A rental firm hires out boxing shows at fairs, malls and company events. It needs a child-sized walking humanoid robot that boxes another of its kind in ordinary gloves and head guard. Hirers are rough with the units: they are knocked down, dragged, crated and out again the next day. Staff carry tools but are not technicians, so damaged outer parts and arms must be replaceable at the venue. Shows are indoors and dry, at 5 to 35 °C. Between bouts a unit hangs from a gantry.

The robot must take the firm's stock 10 oz gloves (cuff 78 mm inside) and chargers. Its software expects a laser scanner, 65 x 65 x 60 mm (four M3 on 48 x 36), and a depth camera, 90 x 25 x 25 mm (two M3, 45 apart).

This is a middle-priced product, and cost counts after durability. The maker is a robotics firm with machining, sheet-metal, welding, printing and electronics shops. Its suppliers forge, cast, mould, extrude, sinter, stamp and cut gears.

| Need | Target |
|---|---|
| Yearly volume | 4,000 |
| Powered axes | 25 |
| Standing height | at most 1,500 mm |
| Standing width, arms down, gloved | at most 500 mm |
| Mass, ready to box | at most 42 kg |
| Load at each fist | 2 kg |
| Fist speed | at least 5 m/s |
| Landing on one leg | 3 times own weight |
| After a knock-down | gets up unaided |
| Run time | 2 h at 210 W average |
| Supply | 46.8 V nominal, 54.6 V charger |
| Battery change | without tools |
| Arm change at the venue | 30 minutes |
| Emergency stop | marked button on the body |

---

**What a bout asks of the joints**

Knee torque grows with both weight and leg length, so I stay well inside the size limits: 1,340 mm tall with the head guard, and a budget of 35.9 kg. A landing at three times that weight is 3 x 35.9 x 9.81 = 1,060 N.

With the knee bent about 42 degrees, that force passes 113 mm from its axis and asks 120 N m. At the hip the trunk, about 22 kg, hangs 116.5 mm inside the roll axis, and the free leg, about 7 kg, twice as far. At three times their weight that gives roughly 123 N m. Standing on the toes puts 352 N about 120 mm ahead of the ankle, or 42 N m.

In the arm, 2 kg at 0.41 m asks 8 N m at the shoulder. The arm itself adds about 5.

**Sharing out 25 axes**

Getting up from the floor needs legs that place the foot freely and fold tightly. Each leg gets six axes, each arm five and the waist three. The head is fixed. The knee bends 165 degrees and hip pitch swings through 310. Pitch comes first in the hip, so that the leg swings round a fixed drum. A yaw drive above it would stand in the way of that swing.

**Low gearing for a fast fist**

A fist at 5 m/s needs 12 rad/s at the shoulder. The small motor reaches about 590 rad/s, so any ratio above 49:1 is too slow. That rules out a strain-wave gear at 100:1. I use two planetary stages at 16:1, which leave 37 rad/s.

One drive size for all axes would be simpler. But a large drive weighs about 0.8 kg more than a small one, and sixteen of those bring the robot to about 49 kg. So there are two sizes:

- Nine large drives, 84 mm across and 70 to 73 long. At 22.5:1 the knees and hip rolls get 45 N m rated and 140 peak. At 14.3:1 hip pitch, hip yaw and waist yaw get 29 and 88.
- Sixteen small drives, 56 across and 62 long, with 9 N m rated and 25 peak.

Hip pitch at 88 N m carries a full landing that passes up to 83 mm from its axis, or 79 at 37.9 kg. Hip yaw must resist a side force on a bent knee: 200 N at 0.3 m is 60 N m.

Each drive has a frameless motor, a crossed roller bearing at the output, two encoders, its own driver board and a hollow middle. Four dowels carry the output torque. At the knee each takes 140 / (4 x 0.019) = 1,840 N, or 94 MPa in shear on 5 mm.

**Ankles and waist worked by rods**

A small drive on the ankle axis gives 25 N m where 42 are needed. A large one doesn't fit: the axis is 52.6 mm above the floor, so its rim would hang to 10.6 mm, below the top of the foot plate at 13. I put two small drives in the shin and join them to the foot by cranks and rods. Together they give pitch, limited to 50 N m. Opposed they give roll, 35 N m.

The waist uses the same pair above a cross: 50 N m in pitch and 38 in roll. One clamp block serves shins and torso. The price is less roll near the pitch limits.

**Keeping the shoulders narrow**

The shoulder pitch drives lie inside the torso frame. Outside the shell they would add about 60 mm a side, and the gloved width would grow from 403 to about 525 mm. In the pelvis the two hip pitch drives lie back to back, 1 mm apart, with 141 mm between their output faces.

**Links that clamp the drives**

At 4,000 robots a year, die-cast A380 pays for its tools, and a thin shell milled from a block would be mostly chips. Links are split shells, mostly 2.8 to 5 mm thick, with draft for the tool. Drive seats are cast 0.8 mm under size and bored, and faces on output flanges are milled. Clamped halves stay 0.2 to 0.4 mm apart, so that the screws squeeze the drive. Pegs or dog-point screws key it.

Knee and elbow hang on a single ear on the outer side. A second ear would need its own bearing where the drive's cap lies. The single ear bends under a landing, so the shin's ear has walls up to 5.4 mm and three 4 mm ribs. I estimate 125 MPa along its edge against 160 at yield, still to be tested.

Drive housings, hubs and flanges are turned, which suits 100,000 drives a year. Cranks and rods are laser-cut from 4.76 mm C45. The crosses are milled from 7075.

**Skin that takes the knocks**

Chest, back, pelvis, shin and shoe covers are PC-ABS mouldings, 2.2 mm thick. Chest and back are held by four screws each, and the handle must come off before the back. A rubber fist on a slotted aluminium stem replaces a jointed hand. Its flat palm, 77 mm wide, keys the glove and just passes the 78 mm cuff. A bent aluminium bracket carries scanner and camera, which look out through an opening in the visor.

**Energy and wires**

Thirteen cells in series give 46.8 V and suit the charger. One string of 5 Ah cells would last an hour, so there are two: 46.8 x 10 = 468 Wh. The pack slides into the left side on two finger latches.

Cable loops outside the joints would catch on gloves. Each limb is therefore one chain of supply and RS-485 wires through the hollow shafts, gripped on both sides of every joint. Hip pitch twists them 155 degrees each way over about 74 mm.

**Building and mending**

Drives are built and wired on the bench. The pelvis clamps three of them, then each leg is built downwards. Waist, torso frame, head and shells follow. Each arm is built on the bench and bolted to the shoulder roll drive by six screws. Its plug lies under the shoulder's back half, which two screws hold. Two eyes take the gantry's hooks and a handle crosses the back.

**Check against the brief**

- Axes: met, 25.
- Height: met, about 1,340 mm of 1,500. Width: met at 403 mm with the upper arms down and the forearms forward. Missed with the arms hung straight: the gloves would meet the hips, so the arms must splay to well over 500 mm. Question to the buyer: will forearms forward do?
- Mass: to be weighed. The budget is 35.9 kg; a piece-by-piece estimate runs 2 kg higher, 4.1 under 42.
- Load at the fist: missed as a lasting hold. An outstretched arm with 2 kg asks 13 N m, against 9 rated and 25 peak. With the upper arm hanging and the forearm level the elbow needs about 6. Question to the buyer: will short holds do? Longer ones take heavier shoulder motors.
- Fist speed: to be tested. With an estimated 0.15 kg m² and 20 N m to spare, 5 m/s takes about 32 degrees of swing.
- Landing: missed at the shin's ribs, otherwise to be tested. The ankle's 50 N m holds 1,060 N only within 47 mm of its axis, and at 37.9 kg within 45, so a hard landing on the toes makes it yield. The gait must spare them by setting the foot down flat, which the strides in the model below don't do yet: they land on the heel. At 37.9 kg the hip roll needs 123 x 37.9 / 35.9 = 130 N m, and the knee 126 at a bend of 42 degrees. A gear set for 120 would fall short at both. The motors reach 6.6 x 22.5 x 0.94 = 140 after gear losses, and the 22.5:1 gear set is ordered for all of it. The knee then holds the landing up to a bend of about 46 degrees. Sharp corners at the ends of the shin's ribs may pass yield in compression. They lie where the ribs run into the screw well's wall, the bosses and the rib behind the drive block. Fillets must ease them there; their radius has still to be worked out, and the model below doesn't have them.
- Getting up: to be tested.
- Run time: to be tested. 468 / 210 = 2.2 h. Cells of 4.5 Ah would give 2.0 h, with no reserve for ageing. Once the 5 Ah cells have lost a tenth of their capacity, the pack must be replaced.
- Supply: met in voltage. The pack has blade contacts, so a charging lead must come in the box, with shrouded blades at one end and the mate of the charger's plug at the other; it isn't drawn yet. Question to the buyer: which plug is it? Tool-free battery change: met, but a hanging left arm covers the pack and must be held up.
- Arm change in 30 minutes: to be tested.
- Emergency stop: missed. The battery's button cuts all drives, but there is no marked stop button. There are no brakes either, so the robot sinks down. A red button sunk into the back must cut the drives' supply and short their motors on charge kept in the driver boards, so that the robot sinks slowly; whether it still topples is to be tested. The button's place among the leads in the back, its switch on the power board and the braking in the driver boards have still to be worked out; the model below has none of them.
- Gloves, scanner and camera: met. The 77 mm palm passes the 78 mm cuff, and the bracket is drilled for M3 on 48 x 36 and 45 apart.
- Outer parts at the venue: covers unscrew. Missed for thigh and shin castings, which also hold the drives; they need a leg that comes off whole, not designed yet.
- Knocks, dragging and crating: to be tested.
- Gantry: not shown. Each M5 eye takes 37.9 x 9.81 / 2 = 186 N at rest; its strength under slanted jerks must be worked out.
- 5 to 35 °C: not shown. Motor heat at 35 and run time at 5 must be measured before release.
- Yearly volume: met by the choice of processes, which suit 4,000 robots. Cost: not costed; that must be done before tools are ordered.

Other weak spots are mine to own. The twisted wires' life is untried. Shoulder pitch asks most, 2,750 degrees a metre of the 3,000 that the arms' wires should bear, and must be cycled before release. At full sideways lean the waist needs about 16 N m against 14 rated, so the controller must end that lean before the motors overheat. Skull and head guard blind the scanner to the rear. Question to the buyer: can the software spare that view? An arm rolled inward soon lies on the chest; the controller needs a tighter limit there. The vented caps keep the robot indoors.

Still to do:

1. Build and try the stop; release waits for it.
2. Fillet the shin's ribs and make the gait land flat, then drop-test the leg; release waits for this too.
3. Design the leg that comes off whole, cost the robot and get the buyer's four answers, all but the plug's, before casting and moulding tools are ordered.
4. Time a full run, also at 5 °C, measure the motors' heat at 35 and cycle the shoulder pitch wires; release waits for these as well.

design.py (build123d, millimetres) builds the pieces and their assembly, and ends with product, the parts list, where each made piece names the folder of its shop programs. Its other words: bodies: what moves as one, the first standing still; joins: how the copies of a body hold; joints: a tree, each at 0 in the pose drawn; loops: pins that close a linkage; couples: gears, screws, belts and cables; order: each copy with the way it comes from, and how far; show: about six seconds of the product at work; yearly: how many are made in a year; spec: the ratings, loads, sizes and flows of such a product; drives: what moves each axis; tools: tool points with their payload; balances: it walks, flies, swims or balances; harnesses: wires and cables with their ends, holds and runs, cut to length; tolerances: datums, sizes and fits that matter, by piece. Part 1 of 6:

FILE: design.py
"""Each link is drawn in its own frame: X forward, Y left, Z up, the origin on the joint that moves it.
Left pieces are drawn, right ones are their mirror images."""

import math
import multiprocessing
from bisect import bisect
from collections import defaultdict
from contextlib import contextmanager
from dataclasses import dataclass, replace
from functools import cache
from itertools import accumulate, groupby

from build123d import *


X, Y, Z = Vector(1, 0, 0), Vector(0, 1, 0), Vector(0, 0, 1)
SIDES = {"left": 1, "right": -1}

# ---------------------------------------------------------------- axes
HIP = Vector(0, 64.5, -103)  # each joint, from the one before it
HIP_ROLL = Vector(0, 52, -30)
HIP_YAW = Vector(25, 0, -124)
KNEE = Vector(-78, 2, -177)
ANKLE = Vector(0, 0, -300)
ANKLE_ROLL = Vector(0, 0, -17.6)
WAIST = Vector(0, 0, 44)
SHOULDER = Vector(0, 100, 248)
SHOULDER_ROLL = Vector(0, 38, -14)
SHOULDER_YAW = Vector(0, 6, -103)
ELBOW = Vector(16, 0, -81)
WRIST = Vector(100, 2, -10)
HIP_TILT = 10
SHOULDER_TILT = 16

RANGE = {  # degrees from the straight stance, left side
    "waist yaw": (-155, 155), "waist roll": (-30, 30), "waist pitch": (-30, 30),
    "hip pitch": (-145, 165), "hip roll": (-30, 170), "hip yaw": (-158, 158),
    "knee": (0, 165), "ankle pitch": (-50, 30), "ankle roll": (-15, 15),  # rods give ankle and waist less roll near their pitch limits
    "shoulder pitch": (-177, 153), "shoulder roll": (-91, 129), "shoulder yaw": (-150, 150),  # the controller's limits: rolled inward, the arm lies on the body first
    "elbow": (-60, 120), "wrist roll": (-113, 113),
}
STRIDE = {
    "waist pitch": 8,
    "left hip pitch": 16, "left hip roll": -6, "left hip yaw": 11, "left knee": 44, "left ankle pitch": -1,
    "right hip pitch": -46, "right hip roll": -1, "right knee": 41, "right ankle pitch": -18,
    "left shoulder pitch": -23, "left shoulder roll": 15, "left shoulder yaw": -9, "left elbow": 27,
    "right shoulder pitch": 26, "right shoulder roll": -14, "right elbow": 69,
}
PELVIS_HEIGHT, PELVIS_LEAN, PELVIS_SWAY = 720, 3, 3

# ---------------------------------------------------------------- general sizes
CAST_WALL = 2.8
COVER_WALL = 2.2
DRAFT = 1.5
SHUT_OFF = 2.5  # draft where cavity and core shut on each other
LEAD_IN = 0.4
PRESS = 0.03  # interference on the diameter
SLIP = 0.04  # play on the diameter of pilots and bonded seats
SEAM = 1  # gap between links that turn on each other
GROOVE, GROOVE_DEPTH = 1.2, 0.5  # a seam line in a link's skin; the covers that these outline are cast on
STITCH, PIPING = 1.6, 5  # sewn seams and hems
PITCH = {2.5: 0.45, 3: 0.5, 4: 0.7, 5: 0.8, 6: 1, 8: 1.25}
CLEARANCE = {2.5: 2.9, 2.9: 3.2, 3: 3.4, 4: 4.5, 5: 5.5, 6: 6.6}
TAPPING = (2.2, 2.9)  # thread-forming screws in plastic bosses
CLAMP_GAP = 0.4  # left under a strap, so that its screws draw it tight
STOCK = 0.4  # left on cast faces and seats that are machined
CAP_HEAD = {2.2: (4.2, 1.5), 2.5: (4.5, 2), 2.9: (5.5, 2), 3: (5.5, 2.5), 4: (7, 3), 5: (8.5, 4)}  # ISO 4762: head, key
SUNK_HEAD = {3: (6.72, 2), 4: (8.96, 2.5), 5: (11.2, 3)}  # ISO 10642: head, key


# ---------------------------------------------------------------- drives: the axis is Z, the output face z = 0, the socket toward +X
@dataclass(frozen=True)
class Disc:
    """A magnetic code disc on a steel back, with a master track and a nonius track of one pole pair fewer.
    Its field falls to a twentieth within one pole's width, so that each chip reads its own disc alone."""
    chip: str
    pairs: int
    pole: float
    track_pitch: float
    bore: float
    d: float

    @property
    def reader(self):
        """The chip's middle from the axis."""
        return self.pairs * self.pole / math.pi - self.track_pitch / 2


@dataclass(frozen=True)
class Drive:
    name: str
    d: float
    length: float
    roller: tuple  # crossed roller bearing: bore, outside, width
    flange: float
    seal: float  # outside diameter of the output seal
    gear: tuple  # ring gear: pitch circle, outside, width, module
    motor: tuple  # stator outside, stator bore, rotor bore, height of the end windings
    ball: tuple  # rotor bearing: number, bore, outside, width
    tube: float  # outside of the cable tube
    shield: float  # seat of the end shield
    screw: float  # output and mounting screws
    output_circle: float
    mount_circle: float
    dowel: float
    peg: float  # side hole that a link's peg clocks
    board: float
    cap_circle: float
    mouth: float  # the socket's mouth from the axis
    plug: str
    pads: float  # the row of holes for the outgoing wires, from the axis
    pilot: float  # spigot on the output flange; the drive's plug passes the link's bore for it
    window: tuple  # for socket and plug in the cap: length behind the mouth, width, height under a hood
    bridge: tuple  # each pair of power switches: its middle from the axis, width, length
    rotor_disc: Disc
    output_disc: Disc

    @property
    def gear_z(self):
        return -LIP - self.roller[2]

    @property
    def flange_z(self):
        """The output flange's rear face, just short of the bearing's."""
        return self.gear_z + 0.1

    @property
    def stack_z(self):
        return self.gear_z - self.gear[2] - 0.5 - self.motor[3]

    @property
    def board_z(self):
        return CAP_HEIGHT - self.length

    @property
    def disc_z(self):
        """The back of the output's code disc."""
        return self.board_z + CHIP_HEIGHT + READ_GAP + DISC

    @property
    def lead_circle(self):
        return self.motor[0] - 8


LARGE = Drive("Large", 84, 70, (50, 66, 8), 54, 61, (64, 73.5, 16.5, 0.6), (75, 56, 46, 2.5), (6804, 20, 32, 7), 10, 78, 4, 38, 75, 5, 5, 76, 69, 28, "XT30 2+2", 20,
              18, (18, 22, 8.8), (28.5, 3.6, 13), Disc("iC-MU200", 32, 2, 4, 30, 44), Disc("iC-MU", 32, 1.28, 3.6, 9, 29))
SMALL = Drive("Small", 56, 62, (30, 41, 5), 33, 38, (42, 48.5, 12.5, 0.4), (50, 35, 26, 2), (6801, 12, 21, 5), 8, 52, 3, 22, 49, 3, 4, 50, 43, 18, "Nano-Fit", 12,
              14, (8.5, 16.6, 7.4), (16.6, 2.2, 7.4), Disc("iC-MU150", 32, 1.5, 3.6, 20, 33.5), Disc("iC-MU200", 16, 2, 4, 7, 21.4))
PROUD = 1.5  # the output face stands out of the housing
LIP = 5  # output face to the crossed roller bearing
STACK = 20  # length of the stator's laminations
AIR_GAP = 0.5
SLOTS, POLES = 18, 20
PILOT_HEIGHT = 2.5
CAP_HEIGHT, CAP_WALL = 10.2, 1.6
SHIELD_RIM, SHIELD_WEB = 4, 2.2
DISC, READ_GAP, CHIP_HEIGHT = 1.4, 0.4, 1  # a code disc's thickness, the air under it, and the height of its chip and of the power switches
DISC_ROOM = 0.6  # between the output's code disc and the end shield
THERMAL_PAD, PAD_SQUEEZE = 1.5, 0.35  # as it is cut, and how far the cap's ribs press into it
TUBE_WALL, LINER_WALL = 1, 0.3
LINER_PRESS, LINER_NECK = 0.2, 8  # the liner's neck is tighter than the drawn tube's bore scatters; its length
TUBE_EDGE = 0.15  # broken edges at the cable tube's journals
BOARD = 1.6  # thickness of all circuit boards
OUTPUT_ANGLES = range(0, 360, 60)
DOWEL_ANGLES = (30, 150, 210, 330)  # the dowels alone carry the peak torque
POST_ANGLES = (60, 180, 300)  # these output screws pass the flange and draw the carrier against the bearing
RING_PIN_ANGLES = (0, 120, 240)
RING_PIN = {"Large": (5, 7), "Small": (4, 5)}  # ISO 2338 pins, pressed into the bare housing: the ring gear's keyways run onto them
RING_PILOT = 4  # so far the ring gear slides freely, until the pins have clocked it
RING_SKIRT = 0.8  # wall of the skirt by which the stator backs the ring gear
KEY_PIN = (2, 4)  # ISO 2338: it stands in the housing, and the end shield's slot runs onto it
PIN_PRESS = 0.02  # their holes are reamed so much under size
SHRINK = {"Large": 0.09, "Small": 0.06}  # the ring gear goes into a housing 80 K warmer, on retaining compound; 60 K of running heat leaves two fifths of it
SHIELD_PRESS, SHIELD_TAPER = 0.07, 1.8  # the end shield is pressed in cold, on retaining compound; its tapered rim grips only once the sun is in mesh
DOG = 6  # the sun's two dogs lie in a slot across the rotor hub
MOUNT_ANGLES = range(30, 360, 60)
CAP_ANGLES = (60, 180, 300)
PHASE_ANGLES, THERMISTOR_ANGLES = (105, 150, 210), (255, 270)  # the stator's terminal pins
TERMINAL_PIN, TERMINAL_POST = 1.2, 3.4  # each pin stands in a moulded post, by which the end shield clocks the stator
PEG_Z = -6
PEG_ANGLES = range(0, 360, 60)
PEG_DEPTH = 2.5  # of a steel peg, in the link and in the drive
LOCK_Z, LOCK_SCREW = -22.5, (5, 5, 3.5, 1.5)  # ISO 4028 screw that locks a small drive in its block: thread, length, dog, dog's length
SOCKET_PEGS = {"Nano-Fit": (3.2, 7.5, 1.7)}  # peg holes of the Molex right-angle header: behind the mouth, apart, across
BUNDLE = {"Large": 3.4, "Small": 2.2, "Waist": 5}  # bore of the grommets that grip the wires on both sides of a joint
GRIP, GRIP_SQUEEZE = (12, 6.5, 5), 0.4  # the far one is a slit block, which its link's cable way squeezes shut: width, height, length
WIRE_HOLES = {"Small": (4, 2.5, 1.5), "Large": (5, 3.2, 1.8), "Waist": (6, 3.2, 1.8)}  # for soldered wires: number, pitch, hole
HOOD = 11  # the cable hood stands out of a hip roll or elbow cap
CAP_NOTCH = 6  # a knee's cap is round, and its wires leave by a notch under the thigh's wall: height over the board
CAP_PLAY = 0.4  # between a cap's rim and its housing, so that the posts bear on the board
CAP_RIDGE = (14, 1.5)  # it runs from the hood to the middle of a large cap: width, height
CAP_VENTS, CAP_VENT = (112, 120, 128), (2.2, 3.5)  # slots in its rim, on both sides: degrees from the hood; width, depth
GEARING = {  # size, first and second stage, rated and peak N m after 6% loss in the gears, rad/s
    "Knee": (LARGE, (4.5, 5), 45, 140, 20),
    "Hip": (LARGE, (4.5, 3.18), 29, 88, 32),
    "Arm": (SMALL, (3.56, 4.5), 9, 25, 37),
}
LINKAGE_LIMIT = 50  # N m: the controller's limit for ankles and waist

# ---------------------------------------------------------------- pelvis and waist
HIP_FACE = 70.5  # output faces of the hip pitch drives from the middle
WAIST_FACE = 10  # output face of the waist drive
PELVIS_RING, WAIST_RING = 95, 91
PELVIS_ROWS = [(-160, -27, 27, -44, 44, 3), (-140, -35, 35, -56, 56, 3.2), (-103, -49, 49, -64, 64, 3.4),
               (-62, -60, 60, -64, 64, 4.2), (-25, -55, 55, -58, 58, 5)]
PELVIS_EDGE = 4.5  # radius of the cover's upper and lower edge
PELVIS_SIDE_HOLE = (40, -37, 4)  # near each upper corner: x, z, diameter; the cover's screws go in from its face
HUB_BOARD = (58, 28)
HUB_AT = Vector(-50, 0, -77)
HUB_HOLES = 25  # each side of the middle
HUB_PADS = {  # rows of holes for wires: middle, number, pitch, hole
    "waist": ((-3.5, 10), 2, 5, 2.8), "left": ((-8.5, -10.5), 4, 3.2, 1.8), "right": ((8.5, -10.5), 4, 3.2, 1.8), "waist data": ((9, 11.5), 2, 2, 1),
}
COLUMN_D, COLUMN_TOP = 80, 26
WAIST_CROSS, WAIST_CROSS_BORE = 50, 11
WAIST_BALL = Vector(-39, 20, -19)  # lower rod ends, from the waist's centre
WAIST_PLATE = [(-42, -53), (44, -53), (44, 53), (-42, 53)]
TORSO_FLOOR, WAIST_PLATE_THICK = 10.5, 4.5
WAIST_ROW, WAIST_DOWEL = 45, (5, 10)  # on each side four screws and a dowel take the yaw torque into the frame
WAIST_GUSSET = (6.3, 12.7, 35, -3)  # two brace each ear of the plate, beside the pin's way in: from and to along X, reach along Y, lowest point
FRAME_SILL = 7.8  # the frame's floor over those screws
EAR, EAR_RADIUS = 6.5, 9  # the ears of the waist's forks, which hold the bushes
WAIST_PIN = 16  # length of the ISO 8735 pins that stand in the cross

# ---------------------------------------------------------------- legs
ROLL_FACE = 25  # output face of the hip roll drive, and parting of the upper thigh
HIP_RING, HIP_RING_BACK = 96, -21
HIP_FLANGE = 65
HIP_LUG, HIP_LUG_PITCH = 48.5, 22  # the strap's screws, from the roll axis and from each other
HIP_LUG_HEIGHT, HIP_LUG_WIDTH = 21, 9  # each lug runs out into the ring, so that its screw pulls along the wall
YAW_FACE = -136  # output face of the hip yaw drive, under the roll axis
PLATE = {"Large": 4.2, "Small": 3.5}  # a link's wall on an output flange
WELL = {"Large": 49, "Small": 31}  # the well over the output screws, which a round cover closes
UPPER_THIGH_ROWS = [(YAW_FACE, -50, 50, -24, 73, 2.2, ROLL_FACE), (-100, -50, 50, -23, 76, 2.3, ROLL_FACE), (-68, -46, 46, -23, 76, 2.6, ROLL_FACE),
                    (-36, -35, 35, -23, 72, 3.1, ROLL_FACE), (37, -37, 37, -23, 64, 3.8, ROLL_FACE)]  # its waist clears the pelvis at full inward roll
UPPER_THIGH_WALLS = (2.8, 3, 4.4, 4.6, 2.8)  # row by row
WELL_RIB, WELL_FLARE = 4, 3.5  # ribs and a flare tie a screw well to the shell round it
HIP_COVER_X = 60
YAW_CLAMP_TOP = -95
THIGH_FACE = YAW_FACE - HIP_YAW.Z
THIGH_COLLAR = (97, 15, 1.8)  # two half rings hide the hub's screws: diameter, height, wall
COLLAR_BARB = (0.8, 2)  # their ends snap into notches at the thigh's parting: depth, length
THIGH_NECK = THIGH_FACE - SEAM - THIGH_COLLAR[1]
THIGH_ROWS = [(-204, -80, -32, -39, 40, 5.5, 0), (-176, -82, -16.5, -41.5, 41, 5, 0), (-154, -70, -1.5, -42.5, 41, 4.4, 0), (-134, -51, 12, -42.5, 41.5, 3.8, 0),
              (-100, -47, 30, -43, 43, 3.3, 0), (-60, -49, 42.5, -46, 46.5, 2.6, 0), (THIGH_NECK + 1, -48.5, 48.5, -48.5, 48.5, 2.1, 0)]
THIGH_NOSE = -200  # its blunt end, in front of the knee
THIGH_RIB = [(-56, -143.6), (19, -128.6), (19, -125.4), (-42, -137.6), (-46.5, -137), (-49, -133), (-56, -133)]  # across the outer half, from the knee's ring through the lowest boss to the front wall, x and z
HUB = (86, 17, 4)  # the thigh's hub: diameter, length, side screws
HUB_RELIEF = 2  # the chamfer at which its rim runs clear of the upper thigh
HUB_ANGLES = range(30, 360, 60)
THIGH_LID = [(-22, -66), (2, -66), (-4, -116), (-19, -158), (-36, -146), (-27, -114)]  # the cable cover on the inner side
LID, LID_LEDGE, LID_PLAY = 1.6, 3, 0.3  # its wall, the ledge that it lies on, the gap round it
KNEE_RING, KNEE_FACE, KNEE_INSIDE = 95, 26, -32
KNEE_SOCKET = 62  # degrees from the thigh's axis to the drive's socket
KNEE_DISC = 85  # the shin's ear spreads over the drive's screws
SHIN_ROWS = [(-313, -13, 13, -27, 27, 4.5, 0), (-278, -13, 18, -29, 29, 4.5, 0), (-240, -14.5, 30, -34, 34, 4.5, 0), (-208, -21, 41, -39, 39, 5, 0),
             (-174, -37, 49.5, -44.5, 44, (5.5, 7.5), 0), (-135, -37, 54.5, -45, 46, (5.5, 7.5), 0), (-95, -35, 57, -45, 47, (5.5, 6.6), 0), (-62, -35, 58.5, -45, 47, (5.5, 6.2), 0),
             (-32, -35, 41, -45, 46, 5.5, 0), (36, -36, 36, -45, 45, 5.5, 0)]
SHIN_WALLS = {1: (2.8, 3.2, 3.4, 3.4, 3.2, 4, 5.2, 5.4, 5.2, 4),  # row by row: the outer half's ear carries the whole robot
              -1: (2.8, 3.2, 3.4, 3.4, 2.8, 2.8, 2.8, 2.8, 2.8, 2.8)}
SHIN_EAR_RIBS = (((-18, -18), (-18, -56)), ((-9, -24), (-9, -55)), ((17, -19), (40, -58)))  # from the screw well past the knee's ring, against side loads: their ends, x and z
SHIN_TOP = -50
KNEE_COVER_Y = 42.5
CALF_WINDOW = [(-50, -99), (-34, -101), (-27, -128), (-15, -160), (-50, -162)]
CALF_LIP = [(22, -100.5), (35.5, -113), (37, -134), (37, -159)]  # the rear wall ends blunt along the window, y and z
ROD_SLOT = [(32, -182), (26.5, -204), (21.3, -242), (16.5, -264), (11.3, -280), (11.3, -288), (22, -316), (70, -316), (70, -178)]
SHIN_FRONT = [(18.8, -240), (13.7, -263.5), (8.5, -279), (8.5, -291), (40, -291), (40, -240)]  # the wall behind the rods
GUARD_PLANE = Plane((61, 0, 0), x_dir=(0.1, 0, 1), z_dir=(1, 0, -0.1))
GUARD_ROWS = [(-248, -12, 12, -4, 4, 2.6, 0), (-200, -20, 20, -5, 5, 2.6, 0), (-160, -39, 39, -7, 7, 2.6, 0), (-70, -41, 41, -6, 6, 2.6, 0),
              (-28, -36, 36, -5, 5, 2.6, 0), (14, -31, 31, -4, 4, 2.6, 0)]
BLOCK_PITCH, BLOCK_D, BLOCK_THICK = 68, 64, 20  # the clamp block that holds two small drives
BLOCK_LUG, BLOCK_BOSS = (60, -22.5), 10.4  # along and across the block; diameter of the lugs and of the bosses that they lie on
BLOCK_SLEEVE = (4.3, 6, 12)  # a hollow dowel round each screw takes the rods' force from lug to boss: bore, outside, length
RING_SCREW = 34.5  # from a waist crank's axis to the screw beside its ring of the block, which takes the rods' moment with the lug
RING_PAD, RING_FACE = (29, 3, 14), 15  # that screw draws a pad onto each face of the ring: from the axis, width, height; diameter milled
RING_WEB = {1: 8, -1: 12}  # the pad's web holds the thread in the frame's front half, and the head's pocket in the back
SHIN_BLOCK_RIBS = ((-33, -68), (4, -52.9))  # they brace the outer half's upper boss: their far ends, x and z
SHIN_BLOCK_BOSSES = (8.6, BLOCK_BOSS)  # the upper one is too tall to core to its root, and slimmer so that it freezes in time
SHIN_BLOCK, SHIN_BLOCK_LEAN = Vector(-2, 0, -118), 3.4
ANKLE_FACE = 22.5  # output faces of the ankle drives
ANKLE_CRANK, WAIST_CRANK = 30, 23
ANKLE_BIAS = 10  # degrees that the foot's lever lies under the level
LINK_PLATE = 4.76  # cranks and rods
ROD_EYE, ROD_BORE, ROD_WIDTH = 20, 16, 7.5
ROD_BOW = ((38, 7.5), (92, 7.5))  # the long rod bends round the lower drive
SHORT_ROD_BOW = ((36, -6.3), (86, -5.3))  # the short one follows the shin's front edge
BALL, BALL_STAND = 13, 6.5  # ball, and its centre from the stud's shoulder
STUD, STUD_NECK, STUD_COLLAR = 8, 7, 13
STUD_BOSS = 7  # the metal round a stud, from its axis
STUD_THREAD = {"Crank": 4.7, "Link": 7.5}  # in steel, in aluminium
FOOT_POST = 14.5  # half width
CROSS_LENGTH, CROSS_WIDTH = 32, 16
BUSH = (8, 10, 15, 1)  # bore, outside, flange, flange thickness
FORK = CROSS_LENGTH / 2 + BUSH[3] + 0.1  # half the gap of a fork round a cross
SOLE_Z, SOLE, SOLE_RIM = -35, 5, 8  # the tread, and the rubber over it: under the foot plate, and at the rim
SOLE_HOLE = 6
WELT_GAP = 0.6  # the sole's rim ends so far under the shoe's, clear of the gates' stubs
FOOT_Z, WELT_Z = SOLE_Z + SOLE, SOLE_Z + SOLE_RIM
LAST = [(-63, 33, 21, 0, 2.8), (-4, 35, 25, 0.4, 3.6), (28, 36, 26, 1.6, 5.5), (50, 37, 16, 1.2, 3.6), (78, 39, 2, 0, 2.6), (144, 38, -9, 1.2, 2.6)]  # x, half width, top, the tread's lift, fullness
SHOE_ROWS = [(x, -half, half, SOLE_Z + lift, top, (n, 7), WELT_Z) for x, half, top, lift, n in LAST]
SHOE_ENDS = dict(start=(32, "dome"), end=(36, "dome"))
SHOE_OPENING = [(-29, -19), (-13, -30), (46, -28.5), (49, -14), (49, 14), (46, 28.5), (-13, 30), (-29, 19)]
SHOE_COLLAR = [(-32, 40), (-28, 21), (-11, 2), (9, 2), (21, 18.5), (60, 16.5), (60, 40)]  # from the side: it dips under the shin's ears, and rises over the rods' eyes
SHOE_JOINT = [(-4, WELT_Z - 2), (0, 30)]  # heel and vamp go on from both ends, after the rods: their seam, x and z
SHOE_VAMP = [(10, -20), (112, -23), (112, 23), (10, 20)]  # the seam round the instep, which leaves the toe cap
FOOT_PLATE = [(-54, -13), (-38, -26), (100, -31), (128, -15), (128, 15), (100, 31), (-38, 26), (-54, 13)]
FOOT_PLATE_HEIGHT = 8
FOOT_RIBS = ((33, 104, 8, -6), (-21, -43, 5, -11))  # root, tip, y, height at the root
PIVOT_LENGTH, PIVOT_HEAD = 46, (13, 4.5)  # the ankle's pins run through both ears at their full diameter
PIVOT_SEAT = PIVOT_LENGTH / 2 - 0.1  # outer faces of the ears
PIVOT_SCREW = (5, 8, 11.8, 2.75)  # ISO 7380-2, in the pin's far end: thread, length, flange, height

# ---------------------------------------------------------------- torso and head: the origin is the waist's centre
TORSO_ROWS = [(12, -69, 69, -57, 57, 6), (36, -84, 84, -61, 62, 6), (82, -98, 98, -67, 68, 5.5), (140, -99, 99, -74, 70, 5.5), (205, -99, 99, -77, 70, 5.5),
              (250, -95, 95, -75, 60, 5), (274, -90, 90, -69, 47, 4.5), (287, -84, 84, -57, 35, 4), (294, -66, 66, -42, 24, 3.5)]
FRAME_OUTLINE = [(54, TORSO_FLOOR - 0.55), (72, 34), (87, 75), (87, 215), (84, 256), (76, 283.5)]  # half of it, y and z
FRAME_HALF, FRAME_TOP = 47, 283
FRAME_SLOPE = {1: (232, 22), -1: (272, 36)}  # where each half begins to lean in, and its depth at the top
SHOULDER_SEAT, SHOULDER_COLLAR = 65, 72
SHELL_GAP = 0.7  # the seam between chest and back, which takes the gates' stubs
SHELL_ROOF = {1: [(-2, 291.4), (22, 291), (90, 262)], -1: [(2, 290.9), (-30, 290.2), (-50, 286), (-90, 262)]}  # their inside under the top, x and z
SIDE_PANEL = [(-50.6, 0), (33.6, 0), (33.6, 204.2), (2, 205.6), (-50.6, 202.6)]
PANEL_LIP, PANEL_PLAY = 4, 0.25  # each panel has a lip under the edges of both shells
PANEL_LIPS = ((88, 176), (30, 176))  # from and to, rear and front
PANEL_TAB = (-52.6, 76, 11, (100, 165))  # and two tabs that are screwed to the back shell: rear face, the screw's y, width, heights
BATTERY = (-40, 40, -82.5, 98.5, 80, 198)  # x, y and z
BATTERY_LATCH = (24, 3.4)  # width and height of the two sprung bolts
BATTERY_SOCKET = (27, 44, -80, -62, 124, 154)
POWER_BOARD, POWER_AT, POWER_HOLES = (96, 64), Vector(FRAME_HALF + 4, 8, 132), (88, 56)
POWER_SOCKETS = {  # family, the middle of the mouth, the way that it faces
    "battery": ("XT60", (-47, 0), 180), "computer": ("JST GH 12", (-4, 31), 90), "legs": ("XT60 outlet", (-13, -22), 270),
    "left waist": ("Nano-Fit", (15, -31), 270), "right waist": ("Nano-Fit", (-31, -31), 270),
    "left arm": ("Nano-Fit", (22, 31), 90), "right arm": ("Nano-Fit", (-32, 31), 90), "leg data": ("JST GH 2", (2, -31), 270),
}
CLIP, CLIP_AT, CLIP_SEAT = (6, 8, 14), Vector(FRAME_HALF - CAST_WALL / 2, 0, 71.5), 4.7  # holds the trunk cable under the frame's edge
COMPUTER, COMPUTER_AT, COMPUTER_HOLES = (100, 72), Vector(-FRAME_HALF - 4, 0, 156), (92, 64)
COMPUTER_SOCKETS = {  # plug, the middle of the mouth, the way that it faces, width
    "power": ("JST GH 12", -6, 36, 1, 16.4), "camera": ("USB-C", 12, 36, 1, 9), "scanner": ("JST GH 6", 26, 36, 1, 9), "speaker": ("JST GH 2", 35, 36, 1, 4),
    "light": ("JST GH 2", -20, 36, 1, 4), "microphones": ("JST GH 4", -29, 36, 1, 6.4), "left fan": ("JST GH 2", -37.5, 27, -1, 4), "right fan": ("JST GH 2", 37.5, 27, -1, 4),
}
FAN, FAN_THICK, FAN_HOLES, FAN_PITCH = 30, 7, 24, 34
SPEAKER, SPEAKER_AT = 36, Vector(FRAME_HALF, -58, 188)
MICROPHONES, MICROPHONES_AT = (30, 12, 4), Vector(FRAME_HALF, 62, 190)
HANDLE_Z, HANDLE_WIDTH, HANDLE_HEIGHT, HANDLE_BACK = 268, 116, 18, -87
HANDLE_RECESS = (61, 238, -49.6)  # in the back shell, 30 behind the bar for the fingers: half width, lower edge, floor
VENT_PITCH = 6
CHEST_SLITS_Z, CHEST_SLIT = 255, (6, 13, 2.4)  # three slits in a triangle under the neck: from its middle, length, width
EYE_AT, EYE_RING, EYE_WIRE = Vector(-9, 60, FRAME_TOP), 17, 4
NECK_RINGS = [(FRAME_TOP, 32, 51), (295, 31.5, 50.5), (298, 30.5, 46), (302, 29, 39), (308, 28, 33), (318, 27, 28.5), (352, 25, 25.2)]  # height, half depth, half width
HEAD_ROWS = [(330, -34, 34, -32, 60, 2.6, 0), (350, -52, 52, -47, 75, 2.8, 0), (390, -65, 65, -58, 82, 3.2, 0), (436, -66, 66, -58, 84, 3.2, 0),
             (460, -59, 59, -46, 76, 3, 0), (476, -44, 44, -28, 60, 2.6, 0), (484, -22, 22, -10, 36, 2.3, 0)]
NAPE_ROWS = [(296, -37, 37, -58, 60, 2.8, 0), (312, -35, 35, -66, 60, 2.8, 0), (330, -37, 37, -66, 60, 2.8, 0), (350, -52, 52, -63, 75, 2.8, 0)]  # the skull runs down behind the neck
NAPE_NOTCH = [(2, 290), (2, 311), (-18, 306), (-32.5, 300), (-32.5, 290)]  # over the neck's foot, x and z
BRACKET_SHEET, BRACKET_WIDTH, BRACKET_BEND = 3.04, 56, 3.5
BRACKET_BACK, BRACKET_TOP, BRACKET_FRONT, BRACKET_TAB = -44, 434, 32, 27
SCANNER, SCANNER_HEIGHT, SCANNER_X, SCANNER_HOLES = 65, 60, -4, (48, 36)  # Livox Mid-360 mounting face
SCANNER_THREAD, SCANNER_SOCKET_DROP = (12, 1, 8), 14.3  # its socket, M12 A-coded with 12 pins, IEC 61076-2-101: thread, pitch, length; under the mounting face
SCANNER_PLUG, SCANNER_PLUG_LEG, SCANNER_PLUG_LEAN = (15, 26.5), (10, 31), 45  # an angled plug: across and long, its leg likewise, degrees from downward to the rear
CAMERA, CAMERA_DIP, CAMERA_HOLES = (25, 90, 25), 48, 45  # RealSense D435 mounting face
FACE_OPENING = [(18, 343), (36, 354), (42, 378), (42, 398), (47, 408), (47, 422)]  # half of it, y and z: camera and scanner look out through it
HEAD_WINDOW = [(-32, 361), (0, 358), (30, 361), (30, 397), (0, 398), (-32, 397)]  # for the scanner, on each side
GUARD_OUTSIDE = [(286, -70, 72, -54, 54, 2.4), (307, -80, 85, -69, 69, 2.4), (350, -85, 98, -82, 82, 2.5), (400, -86, 101, -87, 87, 2.6),
                 (440, -79, 103, -86, 86, 2.7), (470, -58, 102, -79, 79, 2.7), (491, -26, 96, -67, 67, 2.6), (503, 4, 82, -50, 50, 2.4)]
GUARD_LINING = [(275, -58, 52, -40, 40, 2.4), (310, -68, 68, -54, 54, 2.6), (350, -66, 81, -64, 64, 2.9), (390, -59, 83, -65, 65, 3.2), (436, -58, 84, -65.5, 65.5, 3.2),
                (460, -47, 77, -60, 60, 3), (478, -29, 61, -46, 46, 2.6), (508, -16, 54, -38, 38, 2.3)]
GUARD_HEM = [(84, 272), (20, 310), (-20, 331), (-48, 341), (-62, 332), (-64, 298), (-120, 294), (-120, 250), (84, 250)]
GUARD_FACE = [(26, 318), (34, 334), (15, 352), (17, 380), (58, 394), (70, 420), (52, 429)]  # half of the opening, y and z
GUARD_BROW, GUARD_CHIN = 46, [(28, 326), (62, 296)]  # seams: half width of the brow pad; between cheek and chin pad, y and z
GUARD_CROWN, GUARD_NAPE = [(-80, 452), (10, 486), (110, 480)], 30  # seams: round the crown, x and z; half width of the rear pad
GUARD_EAR, GUARD_EAR_AT, GUARD_EAR_LEAN, GUARD_EAR_ROLL = (50, 86), Vector(-27, 82, 406), 10, 21

# ---------------------------------------------------------------- arms
SHOULDER_FACE = 26  # output face of the shoulder roll drive
SHOULDER_BARREL, SHOULDER_BACK, SHOULDER_NECK = 72, -40, 40
SHOULDER_ROUNDS = (12, 4.5)  # the barrel's rear and front edge
SHOULDER_SEAM = -65  # output face of the yaw drive, which stands in the upper arm
SHOULDER_WINDOW = (-15, 14)  # the cap shows as a panel between the shoulder's ears: lower edge, corner radius
SHOULDER_THROAT = (22, 24)  # the shoulder is open toward the body, and passes over its bracket: half width, reach along Y
SHOULDER_SCOOP = [(-41.1, 0), (-40, -17), (-35, -28), (-21, -37), (-21, 0)]  # the back half's edge toward the body, x and z
SHOULDER_TONGUE = 18  # the front half's floor reaches so far behind the yaw axis, and to each side
SHOULDER_PLATE = 4.7  # the thickness of that floor, on which the arm hangs
SHOULDER_TROUGH = [(-21, -59.5), (-12.5, -61.3), (-10, -61.3), (-5.5, -59.5)]  # in that floor, y and z; it clears the pitch drive's output with the arm rolled right in
SHOULDER_INWARD = -16  # so far inward the shoulder is relieved for the torso's collar; a raised arm meets the chest at about -9
SHOULDER_ROWS = [(SHOULDER_SEAM - 1, -41, 29, -34, 35, 2.2, 0), (-46, -40, 31, -39, 38, 2.7, 0), (-26, -39, 34, -45, 40, 4, 0), (-8, -37, 36, -47, 41, 5, 0),
                 (36, -36, 36, -47, 41, 5, 0)]
SHOULDER_WALLS = (4, 4, 3.6, 2.8, 2.8)  # of the front half, which carries the arm
SHOULDER_COVER_X = 37.5
SHOULDER_RIBS = [[(-5, -13), (-5, -20), (-4, -63), (-8.5, -63), (-11, -22), (-16.5, -7)],  # each side of the cable way, from the well to the floor
                 [(5, -13), (5, -20), (16, -63), (20.5, -63), (12, -22), (16.5, -7)]]
ARM_YAW_FACE = SHOULDER_SEAM - SHOULDER_YAW.Z
UPPER_ARM_ROWS = [(-84, -13, 24, -20, 20, 3, 0), (-62, -19, 27, -27, 27, 3, 0), (-40, -27, 29, -34, 30, 2.7, 0), (-18, -32, 33.5, -38, 33, 2.3, 0),
                  (8, -34, 35, -37, 34, 2.2, 0), (ARM_YAW_FACE - 2.5, -35, 35, -35, 35, 2.2, 0)]
UPPER_ARM_WALLS = (4.4, 4.6, 4.6, 3.4, 2.8, 2.8)  # of the outer half, which carries the elbow drive
UPPER_ARM_GAP = 0.2  # between the halves, so that their screws clamp the yaw drive
UPPER_ARM_BANDS = ((0, 8), (23, 40))  # the two seats of the yaw drive
ELBOW_RING, ELBOW_FACE, ELBOW_INSIDE, ELBOW_SOCKET = 64, 22, -22, -20
FOREARM_ROWS = [(-28, -28, 28, -34, 38, 4.5, WRIST.Y), (35, -27, 40, -34, 40, 3.2, WRIST.Y), (70, -25, 44, -34, 37, 2.4, WRIST.Y), (98, -26, 46, -34, 35, 2.1, WRIST.Y)]
FOREARM_WALLS = (3.6, 4.8, 4, 2.8)
ELBOW_COVER_Y = 35
FOREARM_LID = [(-6, -13), (50, -17), (50, 7), (-6, 13)]  # the seam of the cable cover, which runs on from the round one
FOREARM_RIBS = [[(13, 5), (22, 5), (60, 4), (60, 8), (26, 11.5), (7, 16.5)],  # each side of the cable way, from the well into the shell
                [(13, -5), (22, -5), (56, -25), (54, -28.5), (26, -13.5), (7, -16.5)]]
STEM_D, STEM_LENGTH = 48, 56
STEM_WALL = 4
STEM_BARB, FIST_STRETCH = 0.6, 0.8  # the rubber fist is drawn over a barb
STEM_SLOT = (9, 25)  # four slots take the fist's keys, and the wrist's torque: width, length
FIST_SCREW = (5, 5, 7, 4, 11, 2)  # two shoulder screws hold the fist on: diameter and length of thread, shoulder and head
FIST_SCREW_X, FIST_SCREW_SEAT = 18, 23.4  # along the stem, and their milled seats from its axis
FIST_ROWS = [(5, -30, 30, -30, 30, 2, 0), (66, -30, 30, -30, 30, 2, 0), (100, -24, 24, -36, 41, 2.4, 0), (170, -21, 21, -34, 38, 2.6, 0)]  # wrist, and a flat palm that keys the glove
FIST_CORE = ((100, 16, 19), (150, 13, 18), (162, 6, 9))  # along the hand, half thickness, half width
CUFF_ROWS = [(-14, -44, 44, -45, 47, 2.1), (4, -42.5, 42.5, -43, 44, 2.2), (44, -42, 42, -44, 43, 2.2), (96, -35, 36, -37, 39, 2.3)]
STRAP_ROWS = [(3, -41.5, 41.5, -42, 43, 2.2), (13, -45.5, 45.5, -47, 46.5, 2.3), (40, -46, 47, -51, 46.5, 2.3), (62, -43, 44, -48, 45, 2.3), (73, -36, 37, -39, 40, 2.3)]
MITT_ROWS = [(58, -36, 38, -38, 40, 2.4), (100, -40, 47, -48, 52, 2.6), (140, -46, 52, -54, 63, 2.9), (168, -57, 53, -56, 66, 3), (222, -61, 51, -55, 80, 3)]
FINGER_ROWS = [(126, -66, -16, -34, 50, 2.5), (212, -68, 0, -42, 60, 2.6)]
THUMB_ROWS = [(70, -20, 14, 14, 40, 2.2), (92, -32, 20, 26, 70, 2.2), (120, -42, 24, 42, 97, 2.2), (180, -44, 22, 59, 109, 2.2)]
CUFF_BORE = 78
CUFF_SLIT, PALM_VENT = 2, [(70, -9), (98, 0), (70, 9)]  # the cuff opens on the palm's side, under the strap; the slit ends in a vent, x and z
STRAP_END, THUMB_SEAM = -26, -18  # the seam at the strap's end, z; the seam along the thumb, y
CUFF_SEAMS, STRAP_SEAMS, MITT_SEAM = (-7,), (14, 58), -22  # stitched rings along the arm; the seam between the mitt's back and its palm


# ================================================================ lofted bodies
def section(x, y0, y1, z0, z1, n, mid, slope, side):
    """The outline across X at x: y0 to y1 wide at height mid, z0 to z1 high. n: 2 an ellipse, 3 full, 6 nearly square; (above, below) if they differ. Both halves lean in from mid by slope, the draft."""
    y, half, edges = (y0 + y1) / 2, (y1 - y0) / 2, []
    for high, power in zip((z1 - mid, z0 - mid), n if isinstance(n, tuple) else (n, n)):
        if abs(high) < 1e-6:
            edges.append(Edge.make_line((x, y1, mid), (x, y0, mid)))
            continue
        lean = min(slope * abs(high), 0.6 * half)
        turns = [k * math.pi / 400 for k in range(401)]
        rise = [abs(math.sin(t)) ** (2 / power) if 0 < k < 400 else 0 for k, t in enumerate(turns)]
        fine = [(x, y + (half - lean * r) * math.copysign(abs(math.cos(t)) ** (2 / power), math.cos(t)), mid + high * r) for t, r in zip(turns, rise)]
        run = [0, *accumulate(map(math.dist, fine, fine[1:]))]
        spots = [(bisect(run, s := run[-1] * k / 12) - 1, s) for k in range(1, 12)]
        points = [fine[0], *((Vector(fine[i + 1]) - fine[i]) * ((s - run[i]) / (run[i + 1] - run[i])) + fine[i] for i, s in spots), fine[-1]]
        ways = [Vector(0, -lean, way * high).normalized() * (run[-1] / 12) for way in (1, -1)]
        edges.append(Edge.make_spline(points, ways, parameters=list(range(13)), scale=False))
    return Wire([edges[side < 0], Edge.make_line((x, y0, mid), (x, y1, mid))] if side else edges)


def rounded(s, depth, how):
    """Rows that close the end s over depth: a "dome", a barrel about "y" or "z" (which narrows at its tip, for draft), or "flat" with an edge of that radius."""
    x, y0, y1, z0, z1, n, mid = s
    y, out = (y0 + y1) / 2, []
    for f in (0.12, 0.2, 0.3, 0.4, 0.5, 0.6, 0.7, 0.8, 0.87, 0.93, 0.97, 0.99, 1):
        fy, fz = {"dome": (f, f), "y": (1, f), "z": (f, 1 - (1 - f) ** 4 * 1.3), "flat": (1, 1)}[how]
        edge = abs(depth) * (1 - f) * (how == "flat")
        out.append((x + depth * (1 - math.sqrt(1 - f * f)), y + (y0 - y) * fy + edge, y + (y1 - y) * fy - edge, mid + (z0 - mid) * fz + edge, mid + (z1 - mid) * fz - edge, n, mid))
    return out


def even(rows):
    """Rows at even steps, on curves that pass through the given ones and never overshoot them: a loft through uneven sections bulges."""
    flat = [(*r[:5], *(r[5] if isinstance(r[5], tuple) else (r[5], r[5])), r[6]) for r in rows]
    steps = [math.hypot(b[0] - a[0], max(abs(v - u) for u, v in zip(a[1:5], b[1:5]))) for a, b in zip(flat, flat[1:])]
    rates = [[(v - u) / h for u, v in zip(a, b)] for a, b, h in zip(flat, flat[1:], steps)]
    slopes = [rates[0], *([2 * p * q / (p + q) if p * q > 0 else 0 for p, q in zip(a, b)] for a, b in zip(rates, rates[1:])), rates[-1]]
    out, count = [], min(max(round(sum(steps) / 15), 16), 32)
    for i in range(count):
        s, k = i * sum(steps) / (count - 1), 0
        while k < len(steps) - 1 and s > steps[k]:
            s, k = s - steps[k], k + 1
        t, h = s / steps[k], steps[k]
        r = [(1 + 2 * t) * (1 - t) ** 2 * a + t * (1 - t) ** 2 * h * p + t * t * (3 - 2 * t) * b + t * t * (t - 1) * h * q for a, b, p, q in zip(flat[k], flat[k + 1], slopes[k], slopes[k + 1])]
        out.append((*r[:5], (r[5], r[6]), r[7]))
    return out


def laid(rows, wall, start, end, past):
    rows = [(*r[:5], r[5] if len(r) > 5 else 2.5, r[6] if len(r) > 6 else (r[3] + r[4]) / 2) for r in rows]
    if wall:
        slope = lambda k, i: (rows[min(k + 1, len(rows) - 1)][i] - rows[max(k - 1, 0)][i]) / (rows[min(k + 1, len(rows) - 1)][0] - rows[max(k - 1, 0)][0])
        rows = [(r[0], *(r[i] + wall * math.hypot(1, slope(k, i)) * (1 if i % 2 else -1) for i in range(1, 5)), *r[5:]) for k, r in enumerate(rows)]
    for way, how in ((1, start), (-1, end)):
        first, rest = (rows[0], rows[1:]) if way > 0 else (rows[-1], rows[-2::-1])
        first = (first[0] + way * (wall if how else -past * bool(wall)), *first[1:])
        rows = ((rounded(first, way * max(how[0] - wall, 1), how[1]) if how else [first]) + rest)[::way]
    return even(rows)


def body(rows, wall=0.0, start=None, end=None, side=0, past=1.0, draft=1.5, at=Plane.XY):
    """A smooth solid along X through rows (x, y0, y1, z0, z1, n, mid); n and mid may be left off; mid = z0 (a flat bottom) is for solid bodies with square or dome ends only.
    start, end: (depth, "dome", "y", "z" or "flat") closes that end inside the first or last x, round or with an edge radius, and the next row lies further in than depth; None cuts it square and leaves it open.
    With wall: the room inside, which runs past an open end. side: 1 or -1 gives only what lies above or below mid; a room then reaches 1 past it, so that a half shell is the one less the other. at: where X, Y and Z lie."""
    rows = [(*r[:6], r[6] - side * bool(wall)) for r in laid(rows, wall, start, end, past)]
    near = [(rows[max(k - 1, 0)], rows[min(k + 1, len(rows) - 1)]) for k in range(len(rows))]
    steep = [min(math.hypot(1, max(abs(b[1] - a[1]), abs(b[2] - a[2])) / (b[0] - a[0])), 4) for a, b in near]
    return Solid.make_loft([at * section(*r, math.tan(math.radians(draft)) * s, side) for r, s in zip(rows, steep)])


# ================================================================ features
SIDE_VIEW = Plane((0, 0, 0), x_dir=Z, z_dir=Y)  # rows: z, back, front, right, left
FRONT_VIEW = Plane((0, 0, 0), x_dir=Z, z_dir=X)  # rows: z, -left, -right, back, front
ARM_VIEW = Plane((0, 0, 0), x_dir=X, z_dir=Y)  # rows: x, -top, -bottom, right, left
STANDING = (Align.CENTER, Align.CENTER, Align.MIN)


@dataclass(frozen=True)
class Bore:
    """A drilled hole from `at` along `way`; tapped `tap` deep, countersunk to `sink`, or reamed."""
    at: Vector
    way: Vector
    d: float
    depth: float
    tap: float = 0
    sink: float = 0
    ream: bool = False

@dataclass(frozen=True)
class Screw:
    """A screw whose head bears at `at`; it passes `grip` of the near piece along `way`. Machine screws go in with medium thread locker."""
    at: Vector
    way: Vector
    d: float
    length: float
    grip: float
    sunk: bool = False

    @property
    def name(self):
        if self.d in TAPPING:
            return f"Tapping screw {self.d}x{self.length}"
        return f"{'Countersunk' if self.sunk else 'Cap'} screw M{self.d}x{self.length}"

    @property
    def joint(self):
        return self.at + self.way * self.grip

    @property
    def clear(self):
        return Bore(self.at, self.way, CLEARANCE[self.d], self.grip + 0.3, sink=round(SUNK_HEAD[self.d][0], 2) if self.sunk else 0)

    @property
    def tapped(self):
        deep = self.length - self.grip + 2 * PITCH[self.d]
        return Bore(self.joint, self.way, self.d, deep + 2 * PITCH[self.d], tap=deep)

    @property
    def tapped_through(self):
        return replace(self, length=self.length + 2).tapped

    def pilot(self):
        """The cored hole in which a tapping screw forms its thread."""
        return cone(self.joint - self.way, self.way, round(0.83 * self.d, 1), self.length - self.grip + 3, -0.6)

    def pocket(self, high=60):
        """The cored pocket for the head."""
        return cone(self.at, -self.way, SUNK_HEAD[self.d][0] + 2.2 if self.sunk else CAP_HEAD[self.d][0] + 0.7, high, 1)

    def notch(self, out, rise):
        """It opens that pocket toward `out`, so that a wall which would run out thin ends blunt."""
        return self.pocket().translate(out - self.way * rise)

    def tower(self, wall=2, proud=2, high=70):
        """The boss round that pocket, from the joint face to the wall."""
        return cone(self.joint + self.way * proud, -self.way, CAP_HEAD[self.d][0] + 0.4 + 2 * wall, high, 1)

    def boss(self, high=70, proud=2, draft=1):
        """The boss that takes the thread."""
        return cone(self.joint - self.way * proud, self.way, 2 * self.d, high, draft)


@dataclass(frozen=True)
class Casting:
    """A moulded or die-cast shape: the cavity forms `skin` and leaves along the parting plane's normal, the core forms `room`.
    Its `seats` are cast under size and bored; its `faces` lie on a drive, and are milled flat; a `tongue` reaches past the parting, into the core."""
    skin: Part
    room: Part
    parting: Plane
    seats: tuple = ()
    faces: tuple = ()
    tongue: Part = None


def spot(at, way, toward=None):
    return Location(Plane(at, x_dir=toward, z_dir=way))


def point(place, at):
    return (place * Pos(at)).position


def heading(place, way):
    return point(place, way) - place.position


def polar(radius, angle, z=0):
    return Vector(radius * math.cos(math.radians(angle)), radius * math.sin(math.radians(angle)), z)


def moved(place, things):
    """Holes or screws, taken from a unit's frame into the link's."""
    return [replace(t, at=point(place, t.at), way=heading(place, t.way)) for t in things]


def handed(v, side):
    return Vector(v.X, side * v.Y, v.Z)


def cone(at, way, d, length, draft=0.0):
    """A round bar of diameter d at `at` that widens by `draft` along `way`."""
    plane = Plane(at, z_dir=way)
    if not draft:
        return Solid.make_cylinder(d / 2, length, plane)
    return Solid.make_cone(d / 2, d / 2 + length * math.tan(math.radians(draft)), length, plane)


def barrel(at, way, d, length, up, edge=1.3, draft=1):
    """The half of a round bar that lies toward `up`, with drafted ends and broken edges."""
    r, lean = d / 2, d * math.tan(math.radians(draft))
    profile = [(0, 0), (r - edge, 0), (r, edge), (r, length - edge), (r - edge, length), (0, length)]
    half = Solid.revolve(Face(Wire.make_polygon([(u, 0, v) for u, v in profile])), 180, Axis.Z)
    return spot(at, way, up.cross(way)) * (half & slab([(-1, 0), (d, lean), (d, length - lean), (-1, length)], "x", -d, d))


def seat(s, place, front=0, back=None):
    """The bored seat of a drive, from one height on the drive to another."""
    back = -s.length if back is None else back
    return Bore(point(place, Z * front), heading(place, Z * math.copysign(1, back - front)), s.d, abs(back - front))


def cored(bore, beyond=0):
    """What the core forms of a seat: the seat under size, and a clear room that goes on `beyond` its end."""
    clear = [cone(bore.at + bore.way * (bore.depth - 1), bore.way, bore.d + 0.4, beyond + 1)] if beyond else []
    return [cone(bore.at, bore.way, bore.d - 2 * STOCK, bore.depth), *clear]


def flange_face(s, place):
    """Where a link lies on an output flange."""
    return Bore(place.position, heading(place, Z), s.flange + 4, 0)


def peg(s, place, way, z=PEG_Z):
    """The place of the steel peg in a link that enters the side hole of a drive which faces `way`."""
    return spot(point(place, Z * z) + way * (s.d / 2 - PEG_DEPTH), way)


def peg_hole(s, place):
    return Bore(point(place, Z * (PEG_DEPTH - 0.5)), heading(place, Z), s.peg - PIN_PRESS, PEG_DEPTH + 0.7, ream=True)


def slab(corners, axis, start, end, draft=0.0, radius=0.0, wider=0.0):
    """A polygon carried along "x", "y" or "z" from start to end, growing by `draft`; corners are on the other two axes, in their order."""
    flat = [Vector(*c) for c in corners]
    sense = math.copysign(1, sum(a.cross(b).Z for a, b in zip(flat, flat[1:] + flat[:1])))
    normals = [(b - a).normalized().cross(Z) * sense for a, b in zip(flat, flat[1:] + flat[:1])]
    wires = []
    for level, grow in ((start, wider), (end, wider + abs(end - start) * math.tan(math.radians(draft)))):
        grown = [c + (m + n) * (grow / (1 + m.dot(n))) for c, m, n in zip(flat, normals[-1:] + normals, normals)]
        wire = Wire.make_polygon([{"x": (level, p.X, p.Y), "y": (p.X, level, p.Y), "z": (p.X, p.Y, level)}[axis] for p in grown])
        face = Face(wire)
        wires.append(face.fillet_2d(radius, face.vertices()).outer_wire() if radius else wire)
    if not draft:
        return Solid.extrude(Face(wires[0]), {"x": X, "y": Y, "z": Z}[axis] * (end - start))
    return Solid.make_loft(wires, ruled=True)


def ovals(rings, inset=0.0):
    """A body through ellipses (z, half axis along X, half axis along Y)."""
    return Solid.make_loft([Pos(0, 0, z) * Rot(0, 0, 90) * Wire([Edge.make_ellipse(y - inset, x - inset)]) for z, x, y in rings], ruled=True)


def oblong(u0, u1, v0, v1):
    return [(u0, v0), (u1, v0), (u1, v1), (u0, v1)]


def strip(start, end, width):
    """The outline of a rib from one point to another."""
    a, b = Vector(*start), Vector(*end)
    half = (b - a).normalized().cross(Z) * (width / 2)
    return [(p.X, p.Y) for p in (a + half, b + half, b - half, a - half)]


def both_halves(half):
    return half + [(-y, z) for y, z in reversed(half)]


def ring_groove(at, way, d):
    """A V-shaped seam line round a barrel."""
    profile = [(d / 2 - GROOVE_DEPTH, 0, 0), (d / 2 + GROOVE_DEPTH, 0, -GROOVE), (d / 2 + GROOVE_DEPTH, 0, GROOVE)]
    return spot(at, way) * Solid.revolve(Face(Wire.make_polygon(profile)), 360, Axis.Z)


def groove_round(outline, axis, start, end, radius):
    """A thin wall on an outline, which widens toward `end`; what it takes from a skin is a seam line."""
    return slab(outline, axis, start, end, 0.6, radius, GROOVE / 2) - slab(outline, axis, start, end, -0.6, radius - GROOVE, -GROOVE / 2)


def cut(*tools):
    add(list(tools), mode=Mode.SUBTRACT, clean=False)


def join(*solids):
    add(list(solids), clean=False)


def trim(tool):
    add(tool, mode=Mode.INTERSECT, clean=False)


def turn(profile):
    """Revolves a closed (radius, z) profile about Z."""
    with BuildSketch(Plane.XZ) as half:
        Polygon(*profile, align=None)
    revolve(half.sketch, Axis.Z)


def sleeve(bore, d, z0, z1, edge=0.0):
    """The profile of a ring, the edges at its diameter d broken; d may be the inner one."""
    back = d / 2 - math.copysign(edge, d - bore)
    rim = [(back, z0), (d / 2, z0 + edge), (d / 2, z1 - edge), (back, z1)] if edge else [(d / 2, z0), (d / 2, z1)]
    return [(bore / 2, z0), *rim, (bore / 2, z1)]


def drill(holes):
    """Cuts drilled holes with their points, threads and countersinks."""
    tools = []
    for h in holes:
        r = (h.d - PITCH[h.d]) / 2 if h.tap else h.d / 2
        mouth = [(h.sink / 2, -0.2), (h.sink / 2, 0), (h.d / 2, (h.sink - h.d) / 2)] if h.sink else [(h.d / 2, -0.2)]
        thread = [(h.d / 2, h.tap), (r, h.tap)] if h.tap else []
        profile = [(0, -0.2), *mouth, *thread, (r, h.depth), (0, h.depth + 0.6 * r)]
        tools.append(spot(h.at, h.way) * Solid.revolve(Face(Wire.make_polygon([(u, 0, v) for u, v in profile])), 360, Axis.Z))
    if tools:
        cut(*tools)


def mill(steps):
    """Cuts milled steps and slots, each given as the box (x0, x1, y0, y1, z0, z1) that the cutter clears and the axis that it runs along."""
    if steps:
        cut(*(slab(oblong(*box[:4]), "z", *box[4:6]) for box in steps))


def finished(casting, holes=(), steps=()):
    """A casting or moulding with its bored seats, milled faces and drilled holes."""
    with BuildPart() as piece:
        join(casting.skin)
        if casting.room:
            cut(casting.room)
        for bore in casting.seats:
            cut(cone(bore.at, bore.way, bore.d, bore.depth))
        mill(steps)
        drill(holes)
    return piece.part


def right_hand(left):
    with BuildPart() as piece:
        join(left)
        mirror(about=Plane.XZ, mode=Mode.REPLACE)
    return piece.part


def make_screw(d, length, sunk=False):
    head, key = (SUNK_HEAD if sunk else CAP_HEAD)[d]
    top = 0 if sunk else 0.83 * d if d in TAPPING else d
    crown = [(d / 2, (d - head) / 2), (head / 2, 0)] if sunk else [(d / 2, 0), (head / 2, 0), (head / 2, d)]
    with BuildPart() as screw:
        turn([(0, -length), (d / 2, -length), *crown, (0, top)])
        with BuildSketch(Plane.XY.offset(top)):
            RegularPolygon(key / 2, 6, major_radius=False)
        extrude(amount=-d / 2, mode=Mode.SUBTRACT)
    return screw.part


def make_pin(d, length):
    with BuildPart() as pin:
        Cylinder(d / 2, length, align=STANDING)
        chamfer(pin.edges().filter_by(GeomType.CIRCLE), min(LEAD_IN, d / 10))
    return pin.part


def make_ring(bore, d, z0, z1, edge=0.0):
    with BuildPart() as ring:
        turn(sleeve(bore, d, z0, z1, edge))
    return ring.part


# ================================================================ drives
def output_screws(s, plate):
    short, long = {4: (12, 25), 3: (10, 20)}[s.screw]
    return [Screw(polar(s.output_circle / 2, a, plate), -Z, s.screw, long if a in POST_ANGLES else short, plate, sunk=True) for a in OUTPUT_ANGLES]


def output_holes(s, plate, past=0.6):
    """What a link has where it lies on an output flange: pilot bore, dowel holes and countersunk holes."""
    dowels = [Bore(polar(s.output_circle / 2, a), Z, s.dowel, plate + past, ream=True) for a in DOWEL_ANGLES]
    return [Bore(Vector(), Z, s.pilot, plate + 0.6, sink=s.pilot + 2 * LEAD_IN, ream=True), *dowels, *(w.clear for w in output_screws(s, plate))]


def mount_screws(s):
    wall = s.screw
    return [Screw(polar(s.mount_circle / 2, a, wall - PROUD), -Z, s.screw, {4: 10, 3: 8}[s.screw], wall, sunk=True) for a in MOUNT_ANGLES]


def cap_screws(s):
    return [Screw(polar(s.cap_circle / 2, a, s.board_z - 6), Z, 2.5, 10, 6) for a in CAP_ANGLES]


def terminals(s):
    return [polar(s.lead_circle / 2, a) for a in PHASE_ANGLES + THERMISTOR_ANGLES]


def housing_profile(s):
    """Seal, output bearing, ring gear, stator and end shield each have a seat, wider toward the rear."""
    seats = [(s.seal, -PROUD - LEAD_IN, -LIP), (s.roller[1] + SLIP / 2, -LIP, s.gear_z + 0.1), (s.gear[1], s.gear_z + 0.1, s.gear_z - s.gear[2]),
             (s.gear[1] + 0.2, s.gear_z - s.gear[2] - LEAD_IN, s.stack_z + 0.3), (s.motor[0] + SLIP, s.stack_z + 0.3, s.board_z + SHIELD_RIM),
             (s.shield, s.board_z + SHIELD_RIM, s.board_z + LEAD_IN)]
    bore = [(d / 2, z) for d, *ends in seats for z in ends]
    return [(s.seal / 2 + LEAD_IN, -PROUD), *bore, (s.shield / 2 + LEAD_IN, s.board_z), *sleeve(0, s.d, s.board_z, -PROUD, LEAD_IN)[1:-1]]


def ring_pins(s):
    """The places of the pins that key the ring gear, at the mouth of its seat; they end just under the housing's skin."""
    z = s.gear_z - s.gear[2] + RING_PIN[s.name][0] / 2
    return [spot(polar(s.d / 2 - 0.1, a, z), polar(-1, a)) for a in RING_PIN_ANGLES]


def key_pin(s):
    return spot((s.d / 2 - 0.1, 0, s.board_z + SHIELD_RIM / 2), -X)
